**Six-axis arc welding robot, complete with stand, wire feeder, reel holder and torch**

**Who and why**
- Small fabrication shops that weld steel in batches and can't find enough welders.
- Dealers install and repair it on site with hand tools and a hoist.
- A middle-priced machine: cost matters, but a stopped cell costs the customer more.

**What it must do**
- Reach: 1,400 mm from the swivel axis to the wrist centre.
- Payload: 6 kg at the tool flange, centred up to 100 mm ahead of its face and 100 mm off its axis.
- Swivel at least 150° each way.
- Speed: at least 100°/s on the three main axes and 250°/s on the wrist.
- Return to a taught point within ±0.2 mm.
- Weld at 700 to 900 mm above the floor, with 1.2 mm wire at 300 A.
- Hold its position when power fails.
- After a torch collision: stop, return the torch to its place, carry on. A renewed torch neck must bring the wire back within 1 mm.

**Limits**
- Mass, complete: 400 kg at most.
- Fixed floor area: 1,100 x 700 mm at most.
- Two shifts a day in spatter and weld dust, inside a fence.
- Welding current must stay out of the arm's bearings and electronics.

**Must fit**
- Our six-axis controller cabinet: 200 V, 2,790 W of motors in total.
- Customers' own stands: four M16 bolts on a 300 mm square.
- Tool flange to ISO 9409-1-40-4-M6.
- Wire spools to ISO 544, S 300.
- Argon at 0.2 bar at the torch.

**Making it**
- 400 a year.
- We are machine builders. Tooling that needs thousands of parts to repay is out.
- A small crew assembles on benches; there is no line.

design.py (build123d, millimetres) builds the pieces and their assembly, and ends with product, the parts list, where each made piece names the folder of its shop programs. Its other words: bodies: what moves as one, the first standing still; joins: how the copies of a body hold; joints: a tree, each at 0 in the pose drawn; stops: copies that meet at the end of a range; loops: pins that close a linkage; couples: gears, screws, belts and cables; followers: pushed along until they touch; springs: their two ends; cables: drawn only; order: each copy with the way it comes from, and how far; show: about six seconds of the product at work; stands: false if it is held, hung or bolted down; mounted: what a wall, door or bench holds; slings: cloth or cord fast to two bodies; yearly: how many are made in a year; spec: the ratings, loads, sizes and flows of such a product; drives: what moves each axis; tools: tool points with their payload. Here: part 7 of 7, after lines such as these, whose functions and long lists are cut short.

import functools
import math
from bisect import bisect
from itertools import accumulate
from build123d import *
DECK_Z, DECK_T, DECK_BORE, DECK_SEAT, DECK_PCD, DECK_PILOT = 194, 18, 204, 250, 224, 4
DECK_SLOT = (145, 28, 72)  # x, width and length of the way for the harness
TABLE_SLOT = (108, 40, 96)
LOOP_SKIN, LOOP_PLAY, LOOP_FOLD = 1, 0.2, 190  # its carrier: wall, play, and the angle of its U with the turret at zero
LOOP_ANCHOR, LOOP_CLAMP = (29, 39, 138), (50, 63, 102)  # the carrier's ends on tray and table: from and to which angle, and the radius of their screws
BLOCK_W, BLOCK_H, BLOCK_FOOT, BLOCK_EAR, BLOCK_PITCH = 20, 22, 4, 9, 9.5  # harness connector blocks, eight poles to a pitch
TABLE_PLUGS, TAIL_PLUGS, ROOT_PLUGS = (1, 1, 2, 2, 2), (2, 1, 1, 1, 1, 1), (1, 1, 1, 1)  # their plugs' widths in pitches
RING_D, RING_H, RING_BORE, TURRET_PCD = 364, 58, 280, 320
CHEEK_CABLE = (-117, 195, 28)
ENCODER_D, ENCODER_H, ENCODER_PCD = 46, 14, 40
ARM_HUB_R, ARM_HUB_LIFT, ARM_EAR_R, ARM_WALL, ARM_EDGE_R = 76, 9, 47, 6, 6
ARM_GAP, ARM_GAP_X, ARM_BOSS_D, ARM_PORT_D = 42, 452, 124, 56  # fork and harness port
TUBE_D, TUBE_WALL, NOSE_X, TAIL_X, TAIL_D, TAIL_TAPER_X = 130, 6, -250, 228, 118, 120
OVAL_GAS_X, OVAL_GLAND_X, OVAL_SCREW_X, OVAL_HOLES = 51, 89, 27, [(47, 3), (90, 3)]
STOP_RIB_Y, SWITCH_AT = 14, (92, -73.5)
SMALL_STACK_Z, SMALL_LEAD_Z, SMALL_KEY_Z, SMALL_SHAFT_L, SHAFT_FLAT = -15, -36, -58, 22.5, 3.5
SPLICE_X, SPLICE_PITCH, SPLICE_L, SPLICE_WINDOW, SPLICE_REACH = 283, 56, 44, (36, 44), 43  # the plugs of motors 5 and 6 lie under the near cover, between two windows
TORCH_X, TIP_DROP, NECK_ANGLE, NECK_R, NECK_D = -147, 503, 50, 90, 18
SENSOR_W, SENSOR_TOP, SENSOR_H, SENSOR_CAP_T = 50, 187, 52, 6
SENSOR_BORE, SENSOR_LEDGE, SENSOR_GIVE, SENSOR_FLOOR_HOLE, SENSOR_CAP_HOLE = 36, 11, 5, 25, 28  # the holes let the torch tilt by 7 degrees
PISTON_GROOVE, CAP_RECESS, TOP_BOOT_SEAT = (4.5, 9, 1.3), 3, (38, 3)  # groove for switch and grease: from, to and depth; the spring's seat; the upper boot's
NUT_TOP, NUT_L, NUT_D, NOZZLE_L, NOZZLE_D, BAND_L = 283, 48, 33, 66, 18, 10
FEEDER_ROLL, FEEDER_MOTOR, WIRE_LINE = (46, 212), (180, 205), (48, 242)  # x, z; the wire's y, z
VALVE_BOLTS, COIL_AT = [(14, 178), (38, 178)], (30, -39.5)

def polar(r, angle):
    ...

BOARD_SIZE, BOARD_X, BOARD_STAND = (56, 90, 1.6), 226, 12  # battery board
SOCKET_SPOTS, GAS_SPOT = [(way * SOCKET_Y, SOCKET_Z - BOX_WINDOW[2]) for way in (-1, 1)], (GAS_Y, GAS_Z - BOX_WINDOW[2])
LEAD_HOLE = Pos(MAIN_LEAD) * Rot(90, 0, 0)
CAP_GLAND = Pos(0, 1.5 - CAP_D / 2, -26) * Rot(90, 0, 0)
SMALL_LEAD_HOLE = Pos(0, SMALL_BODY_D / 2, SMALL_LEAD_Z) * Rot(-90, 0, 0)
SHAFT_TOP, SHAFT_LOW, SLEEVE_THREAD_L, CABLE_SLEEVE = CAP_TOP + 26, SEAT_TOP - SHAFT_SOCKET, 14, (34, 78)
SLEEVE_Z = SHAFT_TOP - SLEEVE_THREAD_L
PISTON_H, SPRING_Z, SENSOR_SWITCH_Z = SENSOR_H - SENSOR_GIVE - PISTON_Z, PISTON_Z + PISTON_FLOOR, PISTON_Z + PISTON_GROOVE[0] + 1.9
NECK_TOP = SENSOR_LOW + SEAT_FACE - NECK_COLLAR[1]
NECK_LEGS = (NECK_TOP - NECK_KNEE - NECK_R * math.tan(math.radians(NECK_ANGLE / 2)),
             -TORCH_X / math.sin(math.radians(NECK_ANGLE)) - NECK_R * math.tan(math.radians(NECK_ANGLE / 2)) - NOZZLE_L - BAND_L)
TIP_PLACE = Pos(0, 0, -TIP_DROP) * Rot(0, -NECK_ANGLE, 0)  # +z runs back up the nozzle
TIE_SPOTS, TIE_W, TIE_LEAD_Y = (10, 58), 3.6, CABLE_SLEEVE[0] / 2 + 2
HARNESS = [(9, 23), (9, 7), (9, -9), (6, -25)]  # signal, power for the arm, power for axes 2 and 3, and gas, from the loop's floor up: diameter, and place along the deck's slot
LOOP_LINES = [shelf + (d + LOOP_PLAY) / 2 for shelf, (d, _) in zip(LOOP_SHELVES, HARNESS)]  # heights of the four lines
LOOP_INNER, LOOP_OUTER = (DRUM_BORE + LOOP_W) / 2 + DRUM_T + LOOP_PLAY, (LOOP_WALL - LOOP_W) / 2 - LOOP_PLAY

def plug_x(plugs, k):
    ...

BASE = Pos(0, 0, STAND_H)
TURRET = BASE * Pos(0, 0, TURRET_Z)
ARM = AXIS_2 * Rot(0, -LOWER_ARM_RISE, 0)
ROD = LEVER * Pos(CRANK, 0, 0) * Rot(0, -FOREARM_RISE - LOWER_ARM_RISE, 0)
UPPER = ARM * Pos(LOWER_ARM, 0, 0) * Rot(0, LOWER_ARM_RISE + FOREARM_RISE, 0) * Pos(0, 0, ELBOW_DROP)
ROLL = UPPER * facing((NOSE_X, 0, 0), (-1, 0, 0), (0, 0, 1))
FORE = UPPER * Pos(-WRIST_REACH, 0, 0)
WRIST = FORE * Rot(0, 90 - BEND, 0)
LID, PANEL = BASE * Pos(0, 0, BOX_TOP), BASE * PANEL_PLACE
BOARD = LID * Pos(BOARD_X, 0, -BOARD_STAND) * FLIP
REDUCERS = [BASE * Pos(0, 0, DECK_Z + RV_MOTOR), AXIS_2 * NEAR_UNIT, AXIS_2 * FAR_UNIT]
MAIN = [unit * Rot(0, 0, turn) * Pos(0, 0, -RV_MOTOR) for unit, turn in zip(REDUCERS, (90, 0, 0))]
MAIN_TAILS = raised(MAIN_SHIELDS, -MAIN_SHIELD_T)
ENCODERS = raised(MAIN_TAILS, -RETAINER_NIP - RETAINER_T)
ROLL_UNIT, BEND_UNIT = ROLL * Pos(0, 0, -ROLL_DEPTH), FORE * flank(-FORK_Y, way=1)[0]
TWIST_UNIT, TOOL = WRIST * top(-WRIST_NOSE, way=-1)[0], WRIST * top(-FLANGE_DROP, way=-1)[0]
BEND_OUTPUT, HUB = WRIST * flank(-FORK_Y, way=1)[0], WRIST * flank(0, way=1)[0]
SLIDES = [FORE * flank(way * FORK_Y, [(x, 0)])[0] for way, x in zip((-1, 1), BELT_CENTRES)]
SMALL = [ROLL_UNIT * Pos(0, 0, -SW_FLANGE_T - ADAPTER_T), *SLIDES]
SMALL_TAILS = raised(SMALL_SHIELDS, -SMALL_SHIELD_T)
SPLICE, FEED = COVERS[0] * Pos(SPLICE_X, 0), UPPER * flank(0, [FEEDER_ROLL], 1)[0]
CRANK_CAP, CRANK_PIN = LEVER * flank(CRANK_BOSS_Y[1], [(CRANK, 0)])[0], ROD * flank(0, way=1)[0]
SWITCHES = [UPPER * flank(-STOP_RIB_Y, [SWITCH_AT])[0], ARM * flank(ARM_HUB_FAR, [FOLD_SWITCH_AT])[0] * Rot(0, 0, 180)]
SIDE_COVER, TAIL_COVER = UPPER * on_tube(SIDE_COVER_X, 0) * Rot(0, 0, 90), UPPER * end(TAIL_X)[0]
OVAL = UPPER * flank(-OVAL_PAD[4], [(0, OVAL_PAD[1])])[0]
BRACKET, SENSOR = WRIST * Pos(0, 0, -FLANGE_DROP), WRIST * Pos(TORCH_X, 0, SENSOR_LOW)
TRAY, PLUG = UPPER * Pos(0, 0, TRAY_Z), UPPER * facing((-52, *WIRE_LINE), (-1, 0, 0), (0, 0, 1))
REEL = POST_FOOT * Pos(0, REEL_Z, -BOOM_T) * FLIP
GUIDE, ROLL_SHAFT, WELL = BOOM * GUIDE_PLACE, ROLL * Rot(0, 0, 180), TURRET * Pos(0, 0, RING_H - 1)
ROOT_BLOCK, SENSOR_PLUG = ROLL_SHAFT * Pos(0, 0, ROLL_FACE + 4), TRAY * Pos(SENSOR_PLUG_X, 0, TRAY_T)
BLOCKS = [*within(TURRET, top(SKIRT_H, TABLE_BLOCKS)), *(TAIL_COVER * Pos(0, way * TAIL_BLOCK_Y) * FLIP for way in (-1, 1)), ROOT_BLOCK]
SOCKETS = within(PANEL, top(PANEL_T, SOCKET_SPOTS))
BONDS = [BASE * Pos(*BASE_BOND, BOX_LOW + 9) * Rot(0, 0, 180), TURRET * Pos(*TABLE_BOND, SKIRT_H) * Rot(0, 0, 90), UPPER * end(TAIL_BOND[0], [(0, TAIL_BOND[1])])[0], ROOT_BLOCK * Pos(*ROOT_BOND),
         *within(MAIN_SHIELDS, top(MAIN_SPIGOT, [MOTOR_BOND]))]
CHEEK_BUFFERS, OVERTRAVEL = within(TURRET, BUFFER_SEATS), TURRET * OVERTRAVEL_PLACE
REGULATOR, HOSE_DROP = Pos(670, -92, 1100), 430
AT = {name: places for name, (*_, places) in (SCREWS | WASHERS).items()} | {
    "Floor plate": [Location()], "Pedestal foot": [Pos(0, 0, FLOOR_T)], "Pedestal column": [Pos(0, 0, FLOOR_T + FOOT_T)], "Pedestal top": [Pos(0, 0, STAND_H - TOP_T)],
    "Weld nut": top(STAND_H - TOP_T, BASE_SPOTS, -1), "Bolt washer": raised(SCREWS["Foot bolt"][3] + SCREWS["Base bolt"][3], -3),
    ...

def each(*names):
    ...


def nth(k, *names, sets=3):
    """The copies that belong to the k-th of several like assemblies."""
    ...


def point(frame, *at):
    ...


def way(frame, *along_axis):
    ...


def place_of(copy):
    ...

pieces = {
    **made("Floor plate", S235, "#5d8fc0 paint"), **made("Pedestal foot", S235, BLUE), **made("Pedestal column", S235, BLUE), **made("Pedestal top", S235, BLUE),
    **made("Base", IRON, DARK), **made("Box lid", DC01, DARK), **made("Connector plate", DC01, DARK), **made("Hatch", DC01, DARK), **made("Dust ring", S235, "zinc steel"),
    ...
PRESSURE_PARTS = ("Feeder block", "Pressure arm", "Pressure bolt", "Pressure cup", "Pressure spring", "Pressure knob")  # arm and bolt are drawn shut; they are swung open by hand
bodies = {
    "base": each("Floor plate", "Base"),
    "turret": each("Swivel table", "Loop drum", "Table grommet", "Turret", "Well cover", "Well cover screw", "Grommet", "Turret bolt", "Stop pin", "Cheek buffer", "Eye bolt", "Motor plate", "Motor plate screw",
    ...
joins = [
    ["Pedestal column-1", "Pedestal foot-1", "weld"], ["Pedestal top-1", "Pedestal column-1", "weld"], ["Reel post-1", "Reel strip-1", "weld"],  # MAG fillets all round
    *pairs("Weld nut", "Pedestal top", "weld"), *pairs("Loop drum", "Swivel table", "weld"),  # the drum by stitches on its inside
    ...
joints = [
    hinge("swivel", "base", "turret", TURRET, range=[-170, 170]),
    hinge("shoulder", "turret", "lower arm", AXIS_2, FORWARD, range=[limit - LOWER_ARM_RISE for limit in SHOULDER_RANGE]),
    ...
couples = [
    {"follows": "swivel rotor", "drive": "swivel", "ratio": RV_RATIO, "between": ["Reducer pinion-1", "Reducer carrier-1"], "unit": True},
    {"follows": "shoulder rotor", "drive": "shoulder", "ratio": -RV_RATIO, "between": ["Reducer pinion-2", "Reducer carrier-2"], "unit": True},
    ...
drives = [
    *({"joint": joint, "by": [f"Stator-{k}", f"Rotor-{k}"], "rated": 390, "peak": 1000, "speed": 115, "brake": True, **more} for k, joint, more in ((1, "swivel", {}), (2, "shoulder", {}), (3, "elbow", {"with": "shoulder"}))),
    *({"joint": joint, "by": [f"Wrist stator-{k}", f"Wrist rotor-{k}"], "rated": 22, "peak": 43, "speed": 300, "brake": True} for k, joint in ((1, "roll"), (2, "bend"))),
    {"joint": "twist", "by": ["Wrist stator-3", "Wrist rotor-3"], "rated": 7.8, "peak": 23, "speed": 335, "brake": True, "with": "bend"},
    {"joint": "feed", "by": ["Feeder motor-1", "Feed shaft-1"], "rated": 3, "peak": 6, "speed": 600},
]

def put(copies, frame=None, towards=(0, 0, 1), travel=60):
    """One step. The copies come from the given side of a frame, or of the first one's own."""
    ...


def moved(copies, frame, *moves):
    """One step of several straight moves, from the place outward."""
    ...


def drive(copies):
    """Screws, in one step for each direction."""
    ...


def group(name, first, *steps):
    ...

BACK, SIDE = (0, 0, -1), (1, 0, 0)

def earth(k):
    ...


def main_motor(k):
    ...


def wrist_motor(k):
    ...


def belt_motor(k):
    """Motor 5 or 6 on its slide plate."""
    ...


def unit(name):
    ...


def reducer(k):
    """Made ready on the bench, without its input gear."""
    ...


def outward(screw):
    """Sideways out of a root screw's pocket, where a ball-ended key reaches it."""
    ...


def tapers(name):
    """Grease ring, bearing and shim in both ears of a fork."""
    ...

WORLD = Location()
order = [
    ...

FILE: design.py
    group("crank", "Crank-1", put("Grease plug-3", travel=15), put(["Crank bearing cup-1", "Crank bearing cone-1"], CRANK_PIN, BACK, 20), put("@rod", CRANK_PIN, BACK), put(["Crank bearing cup-2", "Crank bearing cone-2"], CRANK_PIN, travel=25),
          put("Crank pin shim-1", travel=15), put("Crank pin washer-1", travel=15), *drive(each("Crank pin screw")), put("Crank cap-1", travel=15), *drive(each("Crank cap screw"))),
    put("@crank", WORLD, (1, 0, -0.1), 400), reducer(2), put("@reducer 3", REDUCERS[2], BACK, 80), *drive(nth(2, "Reducer screw")), *drive(nth(2, "Carrier bolt")),
    put(["Link switch-2", "Link plunger-2"], SWITCHES[1], travel=20), *drive(nth(1, "Switch screw", sets=2)),
    *(step for k in (1, 2) for step in (*main_motor(k), put(f"@drive {k + 1}", MAIN[k], BACK), *drive(nth(k - 1, "Motor plate screw", sets=2)), put(f"Grease nipple-{k}", travel=10))),
    *(put(sleeve, travel=25) for sleeve in each("Lock sleeve")), *drive(each("Lock screw")),
    group("upper arm", "Upper arm-1", put(["Link switch-1", "Link plunger-1"], SWITCHES[0], travel=20), *drive(nth(0, "Switch screw", sets=2)), put("Gas fitting-2", travel=15), put("Feeder gland-1", travel=15),
          *drive(each("Pad screw")), put("Switch grommet-2", travel=10), *earth(3)),
    put("@upper arm", UPPER, travel=130), put("Elbow shaft-1", travel=135), *tapers("Elbow"), put("Elbow cap-1", travel=15), put("Elbow cap-2", travel=15), *drive(each("Elbow cap screw")),
    put("Tail pin-1", travel=65), *tapers("Rod"), put("Rod cap-1", travel=15), put("Rod cap-2", travel=15), *drive(each("Rod cap screw")),
    # axis 4: a unit that is built, cabled and turned through its range on the bench, and plugged in at both ends
    *wrist_motor(0),
    group("roll", "Roll cartridge-1", put(each("Roll bearing outer", "Roll bearing inner"), ROLL, travel=25), put("Roll seal-1", ROLL, travel=15), put("Roll shaft-1", travel=100), put(unit("Roll"), ROLL, BACK, 35),
          *drive(each("Roll output screw")), put("Roll adapter-1", ROLL, BACK, 15), *drive(each("Adapter screw")), put("@Wrist motor housing 1", ROLL, BACK, 30), *drive(each("Roll motor screw")),
          put("Roll set screw-1", travel=45), put("Root dowel-1", travel=10), put("Root block-1", travel=10), *drive(each("Root block screw")), *earth(4)),
    put("@roll", ROLL, travel=220), put(each("Cartridge screw"), travel=40), put("Zero plate-1", travel=10), *drive(each("Zero plate screw")),
    # axes 5 and 6
    group("twist unit", unit("Twist"), put("Mitre gear-2", TWIST_UNIT, BACK, 20), *drive(["Gear set screw-2"])),
    group("hub", "Wrist hub-1", put(["Cross bearing outer-1", "Cross bearing inner-1"], HUB, BACK, 10), put("Cross shaft-1", HUB, BACK, 65), put(["Cross bearing outer-2", "Cross bearing inner-2"], HUB, travel=30),
          put("Mitre gear-1", HUB, BACK, 20), *drive(["Gear set screw-1"])),
    *belt_motor(1), *belt_motor(2),
    # Four leads are plugged into the root block while it lies open, and are drawn to the near side's rear window as the forearm goes on. The motors are plugged to them there, in the holder.
    put("Forearm-1", ROLL, travel=35), *(moved(copy, place_of(copy), (0, 0, 21), (*outward(copy), 0)) for copy in each("Root washer", "Root screw")), put("Plug holder-1", travel=10), *drive(each("Holder screw")),
    put("Wrist body-1", FORE, (-1, 0, 0), 130), put("Grease plug-4", travel=10), put(unit("Bend"), BEND_UNIT, BACK, 35), *drive(each("Bend unit screw")), *drive(each("Bend output screw")),
    put(each("Fork bearing outer", "Fork bearing inner"), HUB, travel=15), put("@hub", HUB), *drive(each("Hub screw")), put("@twist unit", TWIST_UNIT, travel=65), *drive(each("Twist unit screw")),
    group("flange", "Tool flange-1", put("Flange dowel-1", towards=BACK, travel=10), put("Tool dowel-1", travel=15)), put("@flange", TOOL, travel=15), *drive(each("Flange screw")),
    *(put(f"@drive {k + 5}", SLIDES[k], travel=100) for k in (0, 1)), *drive(each("Slide screw")),
    put(["Pulley-1", "Pulley-3"], travel=20), put(["Pulley-2", "Pulley-4"], travel=20), *(put(screw, travel=30) for screw in each("Pulley set screw")),
    {"put": ["Bend belt-1"], "in_place": "wound"}, {"put": ["Twist belt-1"], "in_place": "wound"},
    # covers, board and connectors
    put("Belt cover-1", travel=35), put("Belt cover-2", travel=35), *drive(each("Cover screw")),
    put("Side cover-1", travel=25), *drive(each("Side cover screw")),
    group("tail", "Tail cover-1", put(each("Tail block"), travel=25), *drive(nth(1, "Block screw", sets=2))),
    put("@tail", TAIL_COVER, travel=30), *drive(each("Tail cover screw")),
    group("lid", "Box lid-1", put(each("Board spacer"), BOARD, travel=15), *drive(each("Spacer screw")), put("Battery board-1", travel=15), *drive(each("Board screw"))),
    moved("@lid", WORLD, (0, 0, 30), (150, 0, 0)), *drive(each("Lid screw")),
    group("panel", "Connector plate-1", put(each("Socket", "Signal socket"), travel=30), put(each("Socket nut", "Signal socket nut"), travel=25), put("Gas fitting-1", travel=15), put("Gas fitting nut-1", travel=15)),
    put("@panel", PANEL, travel=30), *drive(each("Panel screw")), put("Hatch-1", travel=25), *drive(each("Hatch screw")),
    put("Type plate-1", travel=10), *drive(each("Type plate screw")), put("Earth washer-1", travel=10), *drive(each("Earth screw")),
    # welding gear
    group("neck", "Neck foot-1", put("Torch neck-1", WRIST, BACK, 30), put("Tip holder-1", towards=BACK, travel=20), put("Neck pin-1", travel=10), {"put": ["Neck sleeve-1"], "along": "Torch neck-1"}),
    group("core", "Sensor shaft-1", put("Neck seat-1", towards=BACK, travel=15), put("Neck washer-1", travel=135), put("Sensor liner-1", travel=135), put("Liner ferrule-1", travel=135)),
    group("torch", "Sensor housing-1", put(each("Sensor pin"), travel=50), put("Sensor boot-1", towards=BACK, travel=15), put("Boot band-1", travel=35), put("@core", SENSOR, BACK, 120),
          put("Sensor collar-1", travel=75), put("Sensor piston-1", travel=70), put("Sensor spring-1", travel=70), put("Sensor cap-1", travel=45), *drive(each("Sensor cap screw", "Sensor plug screw")),
          put(["Sensor switch-1", "Sensor plunger-1"], travel=15), put("Top boot-1", travel=30),
          put("@neck", WRIST, BACK, 25), {"put": ["Neck nut-1"], "along": "Torch neck-1"}, {"put": ["Nut cover-1"], "along": "Torch neck-1"},
          put("Contact tip-1", towards=BACK, travel=15), put("Nozzle band-1", towards=BACK, travel=80), put("Nozzle-1", towards=BACK, travel=70), put("Cable sleeve-1", travel=20), {"put": each("Cable tie"), "in_place": "tied"}),
    group("angle", "Torch angle-1", put(each("Leg dowel"), towards=BACK, travel=15)),
    group("holder", "Torch bracket-1", put(each("Bracket dowel"), travel=20), put("@angle", WRIST, travel=20), put(each("Angle washer"), travel=5), *drive(each("Angle screw"))),
    put("@holder", TOOL, travel=20), *drive(each("Bracket screw")), put("Torch insulator-1", towards=BACK, travel=15), put("@torch", WRIST, (-1, 0, 0), 20), put(each("Sensor bush"), travel=25),
    put(each("Sensor washer"), travel=5), *drive(each("Sensor screw")),
    group("feeder", "Feeder tray-1", put("Tray plug-1", travel=10), put("Sensor plug-1", travel=15), put("Sensor plug nut-1", travel=10), put(each("Feeder gear case", "Feed shaft"), UPPER, travel=80), *drive(each("Feeder screw"))),
    put(each("Tray spacer"), travel=10), put("@feeder", UPPER, travel=30), put(each("Tray bush"), travel=10), put(each("Tray washer"), travel=5), *drive(each("Tray screw")),
    put("Feeder motor-1", UPPER, (0, -1, 0)), put("Gas valve-1", UPPER, (0, -1, 0)), put("Valve coil-1", UPPER, (0, -1, 0)), put(each(*PRESSURE_PARTS, "Pressure roll"), FEED), put("Feeder outlet-1", UPPER, (-1, 0, 0)),
    put(each("Feed hub", "Feed roll"), travel=35), *drive(each("Feeder motor screw", "Valve screw", "Feeder block screw", "Feed hub screw")), put("Torch plug-1", travel=25), put("Regulator-1", WORLD, SIDE, 100),
    group("spindle", "Reel plate-1", put("Reel spindle-1", travel=15)),
    group("reel stand", "Reel strip-1", put("Reel post-1", WORLD, travel=20)),
    put("@reel stand", WORLD, (1, 0, 1), 20), *drive(each("Strip screw")), put("Eye bolt-2", travel=30), put("Conduit boom-1", REEL, travel=15), put("Wire guide-1", travel=20), put("Wire guide nut-1", travel=20),
    put("Reel cover-1", travel=15), put("@spindle", REEL, travel=120), *drive(each("Reel screw")),
    put("Reel hub-1", travel=110), put("Reel wave washer-1", travel=45), put("Reel washer-1", travel=45), put("Spindle screw-1", travel=60), put("Spool nut-1", travel=25),
]


def cable(d, finish, *legs):
    """Each leg is a body, a frame and points in it. The cable runs through them on smooth arcs; three more numbers set its way at a point."""
    stops = [(body, Vector(point(frame, *p[:3])), p[3:] and Vector(way(frame, *p[3:])).normalized()) for body, frame, *points in legs for p in points]
    runs = [b[1] - a[1] for a, b in zip(stops, stops[1:])]
    between = [(a.normalized() * b.length + b.normalized() * a.length).normalized() for a, b in zip(runs, runs[1:])]
    ways = [given or between[min(max(k - 1, 0), len(between) - 1)] for k, (_, _, given) in enumerate(stops)]
    for k, other in ((0, 1), (-1, -2)):
        chord = runs[k].normalized()
        ways[k] = stops[k][2] or chord * 2 * chord.dot(ways[other]) - ways[other]
    return {"d": d, "finish": finish, "through": [[body, [round(v, 1) for v in at], [round(v, 3) for v in heading]] for (body, at, _), heading in zip(stops, ways)]}


def port(block, k, leaving=1):
    """The k-th plug of a connector block, as the start or the end of a cable."""
    body, plugs = (("turret", TABLE_PLUGS), ("upper arm", TAIL_PLUGS), ("forearm", ROOT_PLUGS))[block // 2]
    return body, BLOCKS[block], (plug_x(plugs, k), 0, BLOCK_H, 0, 0, leaving)


def inlet(block, k, x, y):
    """A trunk's end, in the side of its angled plug on the table; x and y give that side."""
    return "turret", BLOCKS[block], (plug_x(TABLE_PLUGS, k) + x * TABLE_PLUGS[k] * BLOCK_PITCH / 2, y * (BLOCK_W / 2 - 2), BLOCK_H - 5, -x, -y, 0)


def splice(k, side):
    """The k-th plug pair of the forearm's holder, and the turn through the window beside it. side: 1 toward the root, -1 toward the wrist."""
    y = plug_x(ROOT_PLUGS, k)
    return "forearm", SPLICE, (side * SPLICE_L / 2, y, 6.5, side, 0, 0), (side * (SPLICE_REACH - 2), y, -12, 0, 0, -1)


def lug(body, k):
    return body, BONDS[k], (14, 0, 2.1, -1, 0, 0)


def lead(body, place, out=0):
    """A cable's end in a hole or gland."""
    return body, place, (0, 0, out, 0, 0, -1)


def encoder_lead(body, k):
    """Through the gland of a main motor to its encoder."""
    return lead(body, MAIN_TAILS[k] * CAP_GLAND, 16), lead(body, MAIN_TAILS[k] * CAP_GLAND, -4), (body, ENCODERS[k], (0, -8, -ENCODER_H))


def motor_lead(body, k):
    """Through the gland of a main motor to its windings and brake."""
    return lead(body, MAIN[k] * LEAD_HOLE, 20), lead(body, MAIN[k] * LEAD_HOLE, -12)


def round_z(r, angle, z, turn):
    """A point of a cable that runs round the z axis, counter-clockwise if turn is 1."""
    return *polar(r, angle), z, *polar(1, angle + 90 * turn), 0


def swivel_loop(k):
    """Up through the deck, along the dust ring, back in a U round the table's drum, and up through the table's slot. From anchor to clamp each line has its chamber in the carrier, whose U rolls 64 degrees each way."""
    (d, y), x, fold, bend = HARNESS[k], DECK_SLOT[0], LOOP_FOLD, 30
    z, inner, outer = LOOP_LINES[k], LOOP_INNER, LOOP_OUTER
    apex, rise = Vector(polar((inner + outer) / 2, fold)) + Vector(polar((outer - inner) / 2, fold + 90)), Vector(TABLE_SLOT[0], -y)
    leave = math.degrees(math.atan2(rise.Y, rise.X) + math.acos(inner / rise.length))
    heading, turn = Vector(polar(1, leave - 90)), min(bend, 3.4 * d)
    return (("base", BASE, (x, y, DECK_Z - DECK_T - 6, 0, 0, 1), (x, y, z - bend - 6, 0, 0, 1), *(round_z(outer, a, z, 1) for a in (math.degrees(math.asin((y + bend + 6) / outer)), LOOP_ANCHOR[1], 125, fold))),
            ("turret", BASE, (apex.X, apex.Y, z, *polar(-1, fold), 0), *(round_z(inner, a, z, -1) for a in (fold, 130, LOOP_CLAMP[1], leave)), (*(rise - heading * turn + Vector(0, 0, z)), *heading), (rise.X, rise.Y, z + turn, 0, 0, 1)),
            ("turret", TURRET, (rise.X - 21, rise.Y - 21, RING_H - 6.5, -1, -1, 0)))


def arm_run(y):
    """Round the shoulder hub, through the lower arm in a wave that gives the elbow 50 mm of slack, and past the elbow shaft."""
    return (("turret", TURRET, (-120, y - 36, 150), (-235, y - 20, 175)),
            ("lower arm", ARM, (-128, y - 20, -8), (-70, y - 20, 14, 1, 0, 0), (105, y - 8, 44), (215, y - 2, -28), (325, y, 32), (ARM_GAP_X - 12, y, 10)),
            ("upper arm", UPPER, (-20, y, -58), (30, y, -24)))


def roll_loop(k, offset):
    """Past the roll unit, in at the cartridge's window, round the shaft and back in a U that rolls 90 degrees each way, and up the shaft's bore to the root block. Two layers of two."""
    (r, bend, leave), (low, high), fold = ((26.5, 14, -133), (33, 17.5, -141))[k % 2], ((-75, -35), (-70, -40))[k // 2], -235
    apex = (*polar(r, fold - math.degrees((high - low) / 2 / r)), (low + high) / 2, 0, 0, 1)
    inward, heading = Vector(*polar(r - bend, leave), high) + Vector(polar(bend, leave + 135)), Vector(polar(1, leave + 225))
    return (("upper arm", UPPER, (120, offset, 14 - offset), (-20, offset - 15, 46), (-125, offset - 14, 49)),
            ("upper arm", ROLL, (*polar(52, -42 + offset), low - 12), (*polar(r + 14, -84), low), *(round_z(r, a, low, -1) for a in (-135, -185, fold))),
            ("forearm", ROLL, apex, *(round_z(r, a, high, 1) for a in (fold, -185, leave)), (*inward, *heading), (*(inward + heading * 14 + Vector(0, 0, 14)), 0, 0, 1)),
            ("forearm", ROOT_BLOCK, (plug_x(ROOT_PLUGS, 3 - k), 0, 0, 0, 0, 1)))


# Rails, all from the controller in its own cabinet:
#   socket 1, two power trunks: 200 V three-phase from six servo amplifiers, 12 A peak to each main motor and 2.5 A to each wrist motor; 24 V 3.5 A from the brake output to the six brakes, which share
#     the motor leads; 24 V 5 A from the feeder drive to the feeder motor, and 24 V 0.2 A from the gas output to the valve; protective earth.
#     The trunk of axes 2 and 3 has 6 + 2 + 1 cores, that of the arm 9 + 2 + 2 + 2 + 1, each on a plug of 16 poles; a motor's lead has 3 + 2 + 1 on a plug of 8.
#   socket 2, signal trunk of 16 cores: 5 V 1.2 A and the serial lines of the six encoders, to the amplifiers' feedback inputs; 3 V from the battery board while the controller is off;
#     24 V 20 mA through the shoulder switch, both link switches and the shock sensor in series, to the stop circuit. The stop buttons on cabinet and pendant lie in that circuit and drop the servo contactor and the brakes.
#   welding source: 350 A by the grey cable to the feeder's outlet, and on by the torch cable; it returns from the work. Outlet, rolls and pressure arm are live;
#     the feeder's block and the feed roll's hub keep them off gear case, motor, valve and tray, which stand on insulators in their turn. The torch is sleeved from cable to nozzle.
# Every rail has its fuse or current limit in the cabinet. Earth lands on lugs in base, table, tail, roll shaft and each main motor; the wrist motors are screwed metal to metal into their links.
# Lugs and earth screw bear on spots that are scraped bare. The harness is tied at both ends of the roll loop; these ties are left out
SHEATH, SIGNAL, GREEN, GAS, EARTH = "black rubber", "#2b2d33 rubber", "#1f8a6a rubber", "#2f6fb3 plastic", "#9bbf2e plastic"
cables = [
    # connector box and axis 1
    cable(8, SHEATH, ("base", SOCKETS[0], (0, -6, -22, 0, 0, -1)), ("base", BASE, (190, -4, 122)), *motor_lead("base", 0)),
    cable(6, SIGNAL, ("base", SOCKETS[1], (0, -8, -22, 0, 0, -1)), ("base", BASE, (180, 16, 60)), *encoder_lead("base", 0)),
    cable(4, SIGNAL, ("base", SOCKETS[1], (6, 6, -22, 0, 0, -1)), ("base", BOARD, (12, -24, BOARD_SIZE[2], 0, 0, -1))),
    cable(3, EARTH, ("base", SOCKETS[0], (-8, -8, -22, 0, 0, -1)), ("base", BASE, (222, -54, 56)), lug("base", 0)),
    cable(9, SIGNAL, ("base", SOCKETS[1], (-3, 3, -22, 0, 0, -1)), ("base", BASE, (190, 25, 120)), *swivel_loop(0), ("turret", TURRET, (68, -84, 46, 0, -1, -0.2)), inlet(1, 4, 1, 0)),
    cable(9, SHEATH, ("base", SOCKETS[0], (6, 4, -22, 0, 0, -1)), ("base", BASE, (190, -8, 124)), *swivel_loop(1), ("turret", TURRET, (48, -42, 46)), inlet(0, 4, 0, 1)),
    cable(9, SHEATH, ("base", SOCKETS[0], (-6, 4, -22, 0, 0, -1)), ("base", BASE, (190, -22, 124)), *swivel_loop(2), ("turret", TURRET, (36, -30, 46)), inlet(0, 3, 0, 1)),
    cable(3, EARTH, ("turret", BLOCKS[0], (-38, 6, 8, -1, 0.4, 0)), ("turret", TURRET, (-72, -70, 32)), lug("turret", 1)),
    *(cable(3, EARTH, lead(body, MAIN[k] * LEAD_HOLE, -12), (body, MAIN[k], (30, -40, -84, 0, 0, -1)), lug(body, k + 4)) for k, body in enumerate(("base", "turret", "turret"))),
    # axes 2 and 3
    cable(8, SHEATH, port(0, 0), ("turret", TURRET, (-66, -92, 120), (-104, -100, 184), (CHEEK_CABLE[0] - 3, -140, CHEEK_CABLE[1] + 4), (-150, -180, 192)), *motor_lead("turret", 1)),
    cable(6, SIGNAL, port(1, 0), ("turret", TURRET, (-50, -112, 110), (-96, -98, 174), (CHEEK_CABLE[0] + 5, -122, CHEEK_CABLE[1] - 5), (CHEEK_CABLE[0] + 2, -146, CHEEK_CABLE[1] - 4), (-136, -220, 200), (-156, -278, 232)), *encoder_lead("turret", 1)),
    cable(8, SHEATH, port(0, 1), ("turret", TURRET, (-36, -60, 84), (-24, 20, 68), (-34, 88, 88), (-84, 98, 160), (CHEEK_CABLE[0] - 3, 134, CHEEK_CABLE[1] + 4), (-120, 180, 194)), *motor_lead("turret", 2)),
    cable(6, SIGNAL, port(1, 1), ("turret", TURRET, (-12, -84, 92), (-4, 30, 66), (-18, 100, 80), (-78, 98, 156), (CHEEK_CABLE[0] + 5, 120, CHEEK_CABLE[1] - 5), (CHEEK_CABLE[0] + 2, 146, CHEEK_CABLE[1] - 4), (-136, 220, 200),
          (-156, 278, 232)), *encoder_lead("turret", 2)),
    # through the arm
    cable(10, SHEATH, port(0, 2), ("turret", TURRET, (-44, -76, 116)), *arm_run(6), ("upper arm", UPPER, (140, -20, -14)), port(2, 0, -1)),
    cable(8, SIGNAL, port(1, 2), ("turret", TURRET, (-30, -100, 124)), *arm_run(-5), ("upper arm", UPPER, (140, -20, 4)), port(3, 0, -1)),
    cable(6, GAS, ("base", PANEL, (*GAS_SPOT, -9, 0, 0, -1)), ("base", BASE, (190, -46, 104)), *swivel_loop(3), ("turret", TURRET, (20, -14, 44), (-54, -58, 46), (-76, -86, 60), (-86, -86, 106)), *arm_run(-11.5),
          ("upper arm", UPPER, (72, -2, 14)), ("upper arm", OVAL, (OVAL_GAS_X, 0, -12, 0, 0, 1))),
    cable(4, SIGNAL, port(1, 3), ("turret", TURRET, (-16, -108, 130)), *arm_run(-20)[:1], ("lower arm", ARM, (-128, -38, -14), (-70, -28, -10, 1, 0, 0), (105, -10, -10), (200, -4, -24)),
          ("lower arm", AT["Switch grommet"][0], (0, 0, -ARM_WALL - 2, 0, 0, 1), (0, 0, 0, 0, 0, 1)), ("lower arm", SWITCHES[1], (-12.5, 3, 12, 1, 0, 0))),
    cable(4, SIGNAL, port(1, 3), ("turret", TURRET, (-30, -96, 110), (-84, -70, 150)), lead("turret", OVERTRAVEL, 16)),
    # axes 4, 5 and 6
    cable(4.5, SHEATH, port(2, 1), ("upper arm", UPPER, (60, 24, 0), (-50, 50, 4)), ("upper arm", SMALL[0], (0, 44, SMALL_LEAD_Z - 4)), lead("upper arm", SMALL[0] * SMALL_LEAD_HOLE, -4)),
    cable(4.5, SIGNAL, port(3, 1), ("upper arm", UPPER, (60, 6, 6)), ("upper arm", SMALL_TAILS[0], (0, 10, -ENCODER_H, 0, 0, 1))),
    *(cable(4.5, finish, port(block, plug), *roll_loop(k, 5 * k - 7)) for k, (finish, block, plug) in enumerate(((SHEATH, 2, 2), (SIGNAL, 3, 2), (SIGNAL, 3, 3), (SHEATH, 2, 3)))),
    *(cable(4.5, finish, splice(3 - k, 1), ("forearm", FORE, (360, -14, plug_x(ROOT_PLUGS, 3 - k))), port(4, k, -1)) for k, finish in enumerate((SHEATH, SIGNAL, SIGNAL, SHEATH))),
    cable(4.5, SHEATH, splice(3, -1), ("forearm", FORE, (222, -26, 34), (186, -20, 46)), lead("forearm", SMALL[1] * SMALL_LEAD_HOLE, -4)),
    cable(4.5, SIGNAL, splice(2, -1), ("forearm", FORE, (226, 0, 4)), ("forearm", SMALL_TAILS[1], (ENCODER_D / 2, 0, -7, -1, 0, 0))),
    cable(4.5, SIGNAL, splice(1, -1), ("forearm", SMALL_TAILS[2], (-ENCODER_D / 2, 0, -7, 1, 0, 0))),
    cable(4.5, SHEATH, splice(0, -1), ("forearm", FORE, (240, -18, -32), (258, 12, -46)), lead("forearm", SMALL[2] * SMALL_LEAD_HOLE, -4)),
    cable(3, EARTH, port(2, 5), ("upper arm", UPPER, (186, 30, -24)), lug("upper arm", 2)), cable(3, EARTH, ("forearm", ROOT_BLOCK, (14, 10, 16, 0.6, 1, 0.3)), lug("forearm", 3)),
    cable(4, SIGNAL, port(3, 4), ("upper arm", UPPER, (90, 6, 10), (14, -6, -40), (26, -8, -70), (50, -14, -86), (66, -22, -78)), ("upper arm", UPPER, (SWITCH_AT[0] - 12.5, -22, SWITCH_AT[1], 1, 0, 0))),
    cable(4, SIGNAL, port(3, 5), ("upper arm", UPPER, (90, 16, 30), (4, 2, 36)), ("upper arm", AT["Switch grommet"][1], (0, 0, -TUBE_WALL, 0, 0, 1)), ("upper arm", SENSOR_PLUG, (0, 0, -8, 0, 0, 1))),
    # feeder
    cable(7, SHEATH, port(2, 4), ("upper arm", UPPER, (120, -14, 30)), ("upper arm", OVAL, (OVAL_GLAND_X, 0, -12, 0, 0, 1), (OVAL_GLAND_X, 0, 22, 0, 0, 1)),
          ("upper arm", UPPER, (125, -116, 18), (190, -98, 20), (226, -76, 70), (194, -66, 112)), ("upper arm", UPPER, (FEEDER_MOTOR[0], -62, FEEDER_MOTOR[1] - 60, 0, 0, 1))),
    cable(9, SHEATH, ("upper arm", OVAL, (OVAL_GAS_X, 0, 52, 0, 0, 1)), ("upper arm", UPPER, (84, -150, 56), (140, -116, 96), (132, -84, 134), (112, -56, 158), (88, -41, 165), (58, -38, 166, -1, 0, 0))),
    cable(6, "clear", ("upper arm", UPPER, (-42, -38, 166, -1, 0, 0), (-84, -20, 186), (-96, 10, 214), (-92, 28, 236, 0.2, 1, 0.6))),
    cable(4, SHEATH, ("upper arm", UPPER, (COIL_AT[0] + 13, COIL_AT[1], 190, 1, 0, 0), (90, -48, 180), (FEEDER_MOTOR[0] - 58, -56, FEEDER_MOTOR[1] - 18, 1, 0, 0.3))),
    cable(4, SHEATH, ("upper arm", UPPER, (-128, 28, 244, 0, -1, 0), (-150, 0, 262), (-172, 0, 240), (-150, 4, 208), (-118, 8, 212), (-134, 12, 190), (-162, 14, 160), (-130, 14, 134), (-80, 10, 140), (-42, 4, 156)),
          lead("upper arm", SENSOR_PLUG, 42)),
    cable(22, SHEATH, ("upper arm", PLUG, (9, 0, 130, 0, 0, 1)), ("upper arm", FORE, (458, 56, 250), (384, 64, 222)), ("forearm", FORE, (300, 74, 150), (208, 84, 90), (100, 88, 66), (-14, 72, 70)),
          ("torch", FORE, (-84, 36, 62), (-134, 8, 28)), ("torch", SENSOR, (0, 0, SLEEVE_Z + CABLE_SLEEVE[1], 0, 0, -1))),
    cable(4, SHEATH, ("upper arm", PLUG, (-14, 12, 104, -0.3, 0, 1)), ("upper arm", FORE, (458, 64, 238), (386, 72, 210)), ("forearm", FORE, (304, 84, 140), (208, 96, 82), (100, 101, 62), (-14, 85, 68)),
          ("torch", FORE, (-88, 48, 62), (-138, 22, 26)), ("torch", SENSOR, *((0, TIE_LEAD_Y, SLEEVE_Z + z, 0, 0, -1) for z in (TIE_SPOTS[1] + TIE_W, TIE_SPOTS[0]))),
          ("flange", SENSOR, (0, 34, 64), (0, 56, 42)), lead("flange", AT["Sensor switch"][0], 16)),
    # welding cable, wire conduit and the leads to the welding source, which hang loose
    cable(18, "#55575c rubber", ("upper arm", UPPER, (-48, WIRE_LINE[0], WIRE_LINE[1] - 42, -0.5, 0.3, -1), (-96, 84, 130), (-128, 104, 60)), ("turret", WORLD, (345, 116, 1560), (290, 118, 1462), (150, 118, 1385), (10, 116, 1335), (-90, 108, 1352), (-170, 105, 1370),
          (-250, 105, 1320), (-290, 105, 1215), (-305, 100, 1085), (-290, 104, 970)), ("base", WORLD, (-215, 165, 890), (-110, 250, 800), (-20, 300, 600), (40, 330, 300), (90, 400, 14))),
    cable(12, SHEATH, ("upper arm", UPPER, (96, *WIRE_LINE, 1, 0, 0), (170, 50, 236)), ("upper arm", WORLD, (742, 46, 1440), (772, 30, 1310), (772, -4, 1185), (735, -10, 1050), (672, -12, 1000), (628, -10, 1030), (620, 0, 1135), (620, 56, 1310)),
          ("turret", WORLD, (610, 130, 1470), (560, 215, 1610), (470, 243, 1660)), ("turret", GUIDE, (0, 0, -16, 0, 0, 1), (0, 0, -4, 0, 0, 1))),
    cable(3.4, "steel", ("torch", SENSOR, (0, 0, SLEEVE_Z + CABLE_SLEEVE[1], 0, 0, -1)), ("torch", WRIST, (TORCH_X, 0, NECK_TOP - NECK_LEGS[0], 0, 0, -1)),  # the wire's liner
          ("torch", WRIST * TIP_PLACE, (0, 0, NOZZLE_L + BAND_L + NECK_LEGS[1], 0, 0, -1), (0, 0, 38, 0, 0, -1))),
    cable(14, SHEATH, ("upper arm", UPPER, (20, 33, 156, 0, 1, 0), (-14, 92, 150), (-56, 108, 70), (-84, 110, 10)), ("turret", WORLD, (325, 98, 1500), (250, 98, 1422), (130, 98, 1362), (10, 96, 1322), (-90, 90, 1346), (-170, 88, 1366), (-250, 88, 1312), (-282, 88, 1200),
          (-296, 85, 1060)), ("base", WORLD, (-300, 85, 860), (-290, 85, 695), (-290, 85, 560), (-300, 85, 515, -0.4, 0, -1))),
    cable(26, "#6f705c paint", ("base", WORLD, (-300, 85, 515, -0.4, 0, -1), (-316, 85, 475, -0.4, 0, -1))),  # its round plug
    cable(14, SHEATH, ("turret", WORLD, (10, 150, 1222, 0, 0, 1), (-12, 128, 1304), (-84, 124, 1364), (-170, 124, 1368), (-250, 122, 1312), (-278, 112, 1200), (-272, 102, 1030), (-236, 124, 945)),
          ("base", WORLD, (-170, 190, 905), (-40, 240, 840), (90, 280, 600), (150, 380, 12))),
    cable(14, SHEATH, ("turret", WORLD, (-270, 104, 1270), (-292, 120, 1145), (-282, 122, 985)), ("base", WORLD, (-250, 134, 880), (-196, 200, 810), (-110, 290, 560), (-20, 390, 12))),
    cable(14, SHEATH, ("turret", WORLD, (-271, 92, 1270), (-286, 76, 1120), (-295, 100, 925)), ("base", WORLD, (-275, 125, 800), (-215, 215, 705), (-150, 300, 480), (-90, 400, 12))),
    # the gas hose, laid over the feeder with its regulator
    cable(13, GREEN, ("base", PANEL, (*GAS_SPOT, 55, 0, 0, 1)), ("base", WORLD, (455, -70, 775)), ("upper arm", WORLD, (545, -75, 850), (596, -98, 975), (618, -116, 1120), (620, -108, 1325), (615, -96, 1520), (604, -66, 1650),
          (606, -6, 1720), (634, 46, 1744), (682, 90, 1704), (734, 92, 1590), (785, 60, 1370), (825, 20, 1195), (812, -14, 1080), (735, -32, 1030), (650, -34, 1110), (636, 24, 1260), (648, 88, 1440), (622, 90, 1644), (584, 22, 1730), (596, -58, 1678),
          (622, -104, 1590), (655, -112, 1505), (715, -98, 1365), (775, -70, 1220), (786, -58, 1130), (748, -56, 1090), (702, -56, 1150), (716, -56, 1280), (738, -56, 1480), (724, -62, 1580), (690, -78, 1606)),
          lead("upper arm", REGULATOR, HOSE_DROP), lead("regulator", REGULATOR, 46)),
]

product = {
    "name": "Arc welding robot with parallelogram, 1,400 mm reach",
    "yearly": 400,
    "pieces": pieces,
    "bodies": bodies,
    "joins": joins,
    "joints": joints,
    "loops": [{"between": ["rod", "crank"], "at": point(ROD), "axis": [0, 1, 0]}],
    "couples": couples,
    "drives": drives,
    "stops": [{"joint": "torch give", "at": 0, "between": ["Sensor collar-1", "Sensor pin-1"]}, {"joint": "torch give", "at": SENSOR_GIVE, "between": ["Sensor piston-1", "Sensor cap-1"]}],
    "followers": [{"joint": "link switch", "between": ["Link plunger-1", "Lower arm-1"], "toward": 1}, {"joint": "fold switch", "between": ["Link plunger-2", "Crank-1"], "toward": 1},
                  {"joint": "shoulder switch", "between": ["Shoulder plunger-1", "Lower arm-1"], "toward": -1}, {"joint": "sensor switch", "between": ["Sensor plunger-1", "Sensor piston-1"], "toward": -1}],
    "slings": [["Loop carrier-1", "base", "turret"]],
    "springs": [{"copy": "Sensor spring-1", "from": ["torch", point(SENSOR, 0, 0, SPRING_Z)], "to": ["flange", point(SENSOR, 0, 0, SENSOR_H + CAP_RECESS)]}],
    "tools": [{"on": "Tool flange-1", "at": point(TOOL), "payload_kg": 6}],
    "cables": cables,
    "order": order,
    "stands": False,
    "mounted": ["Floor plate-1"],
    "show": [
        {"move": {"swivel": -26, "shoulder": 60, "elbow": -26, "roll": 28, "bend": 30, "twist": 50}, "seconds": 1.4},
        {"move": {"swivel": -20, "shoulder": 84, "elbow": -40, "roll": 14, "bend": 40, "twist": 22}, "seconds": 0.8},
        {"move": {"swivel": 20, "roll": -14, "twist": -22, "feed": 1200, "reel": 240}, "seconds": 2.4, "steady": True},
        {"move": {"swivel": 22, "shoulder": 60, "elbow": -28, "roll": -28, "bend": 24, "twist": -50}, "seconds": 0.7},
        {"move": {"swivel": 0, "shoulder": 0, "elbow": 0, "roll": 0, "bend": 0, "twist": 0}, "seconds": 1.3},
    ],
    "spec": {"grams": 360000, "volts": 200, "watts": 2790, "mates": [["Tool flange-1", "PCD 40"], ["Base-1", "holes 300"]],
             "flows": [{"of": "argon", "bar": 0.2, "in": point(SENSOR, 0, 0, SHAFT_TOP - 3), "out": point(WRIST * TIP_PLACE, 5.2, 0, 4), "bore": 1.5}]},
}
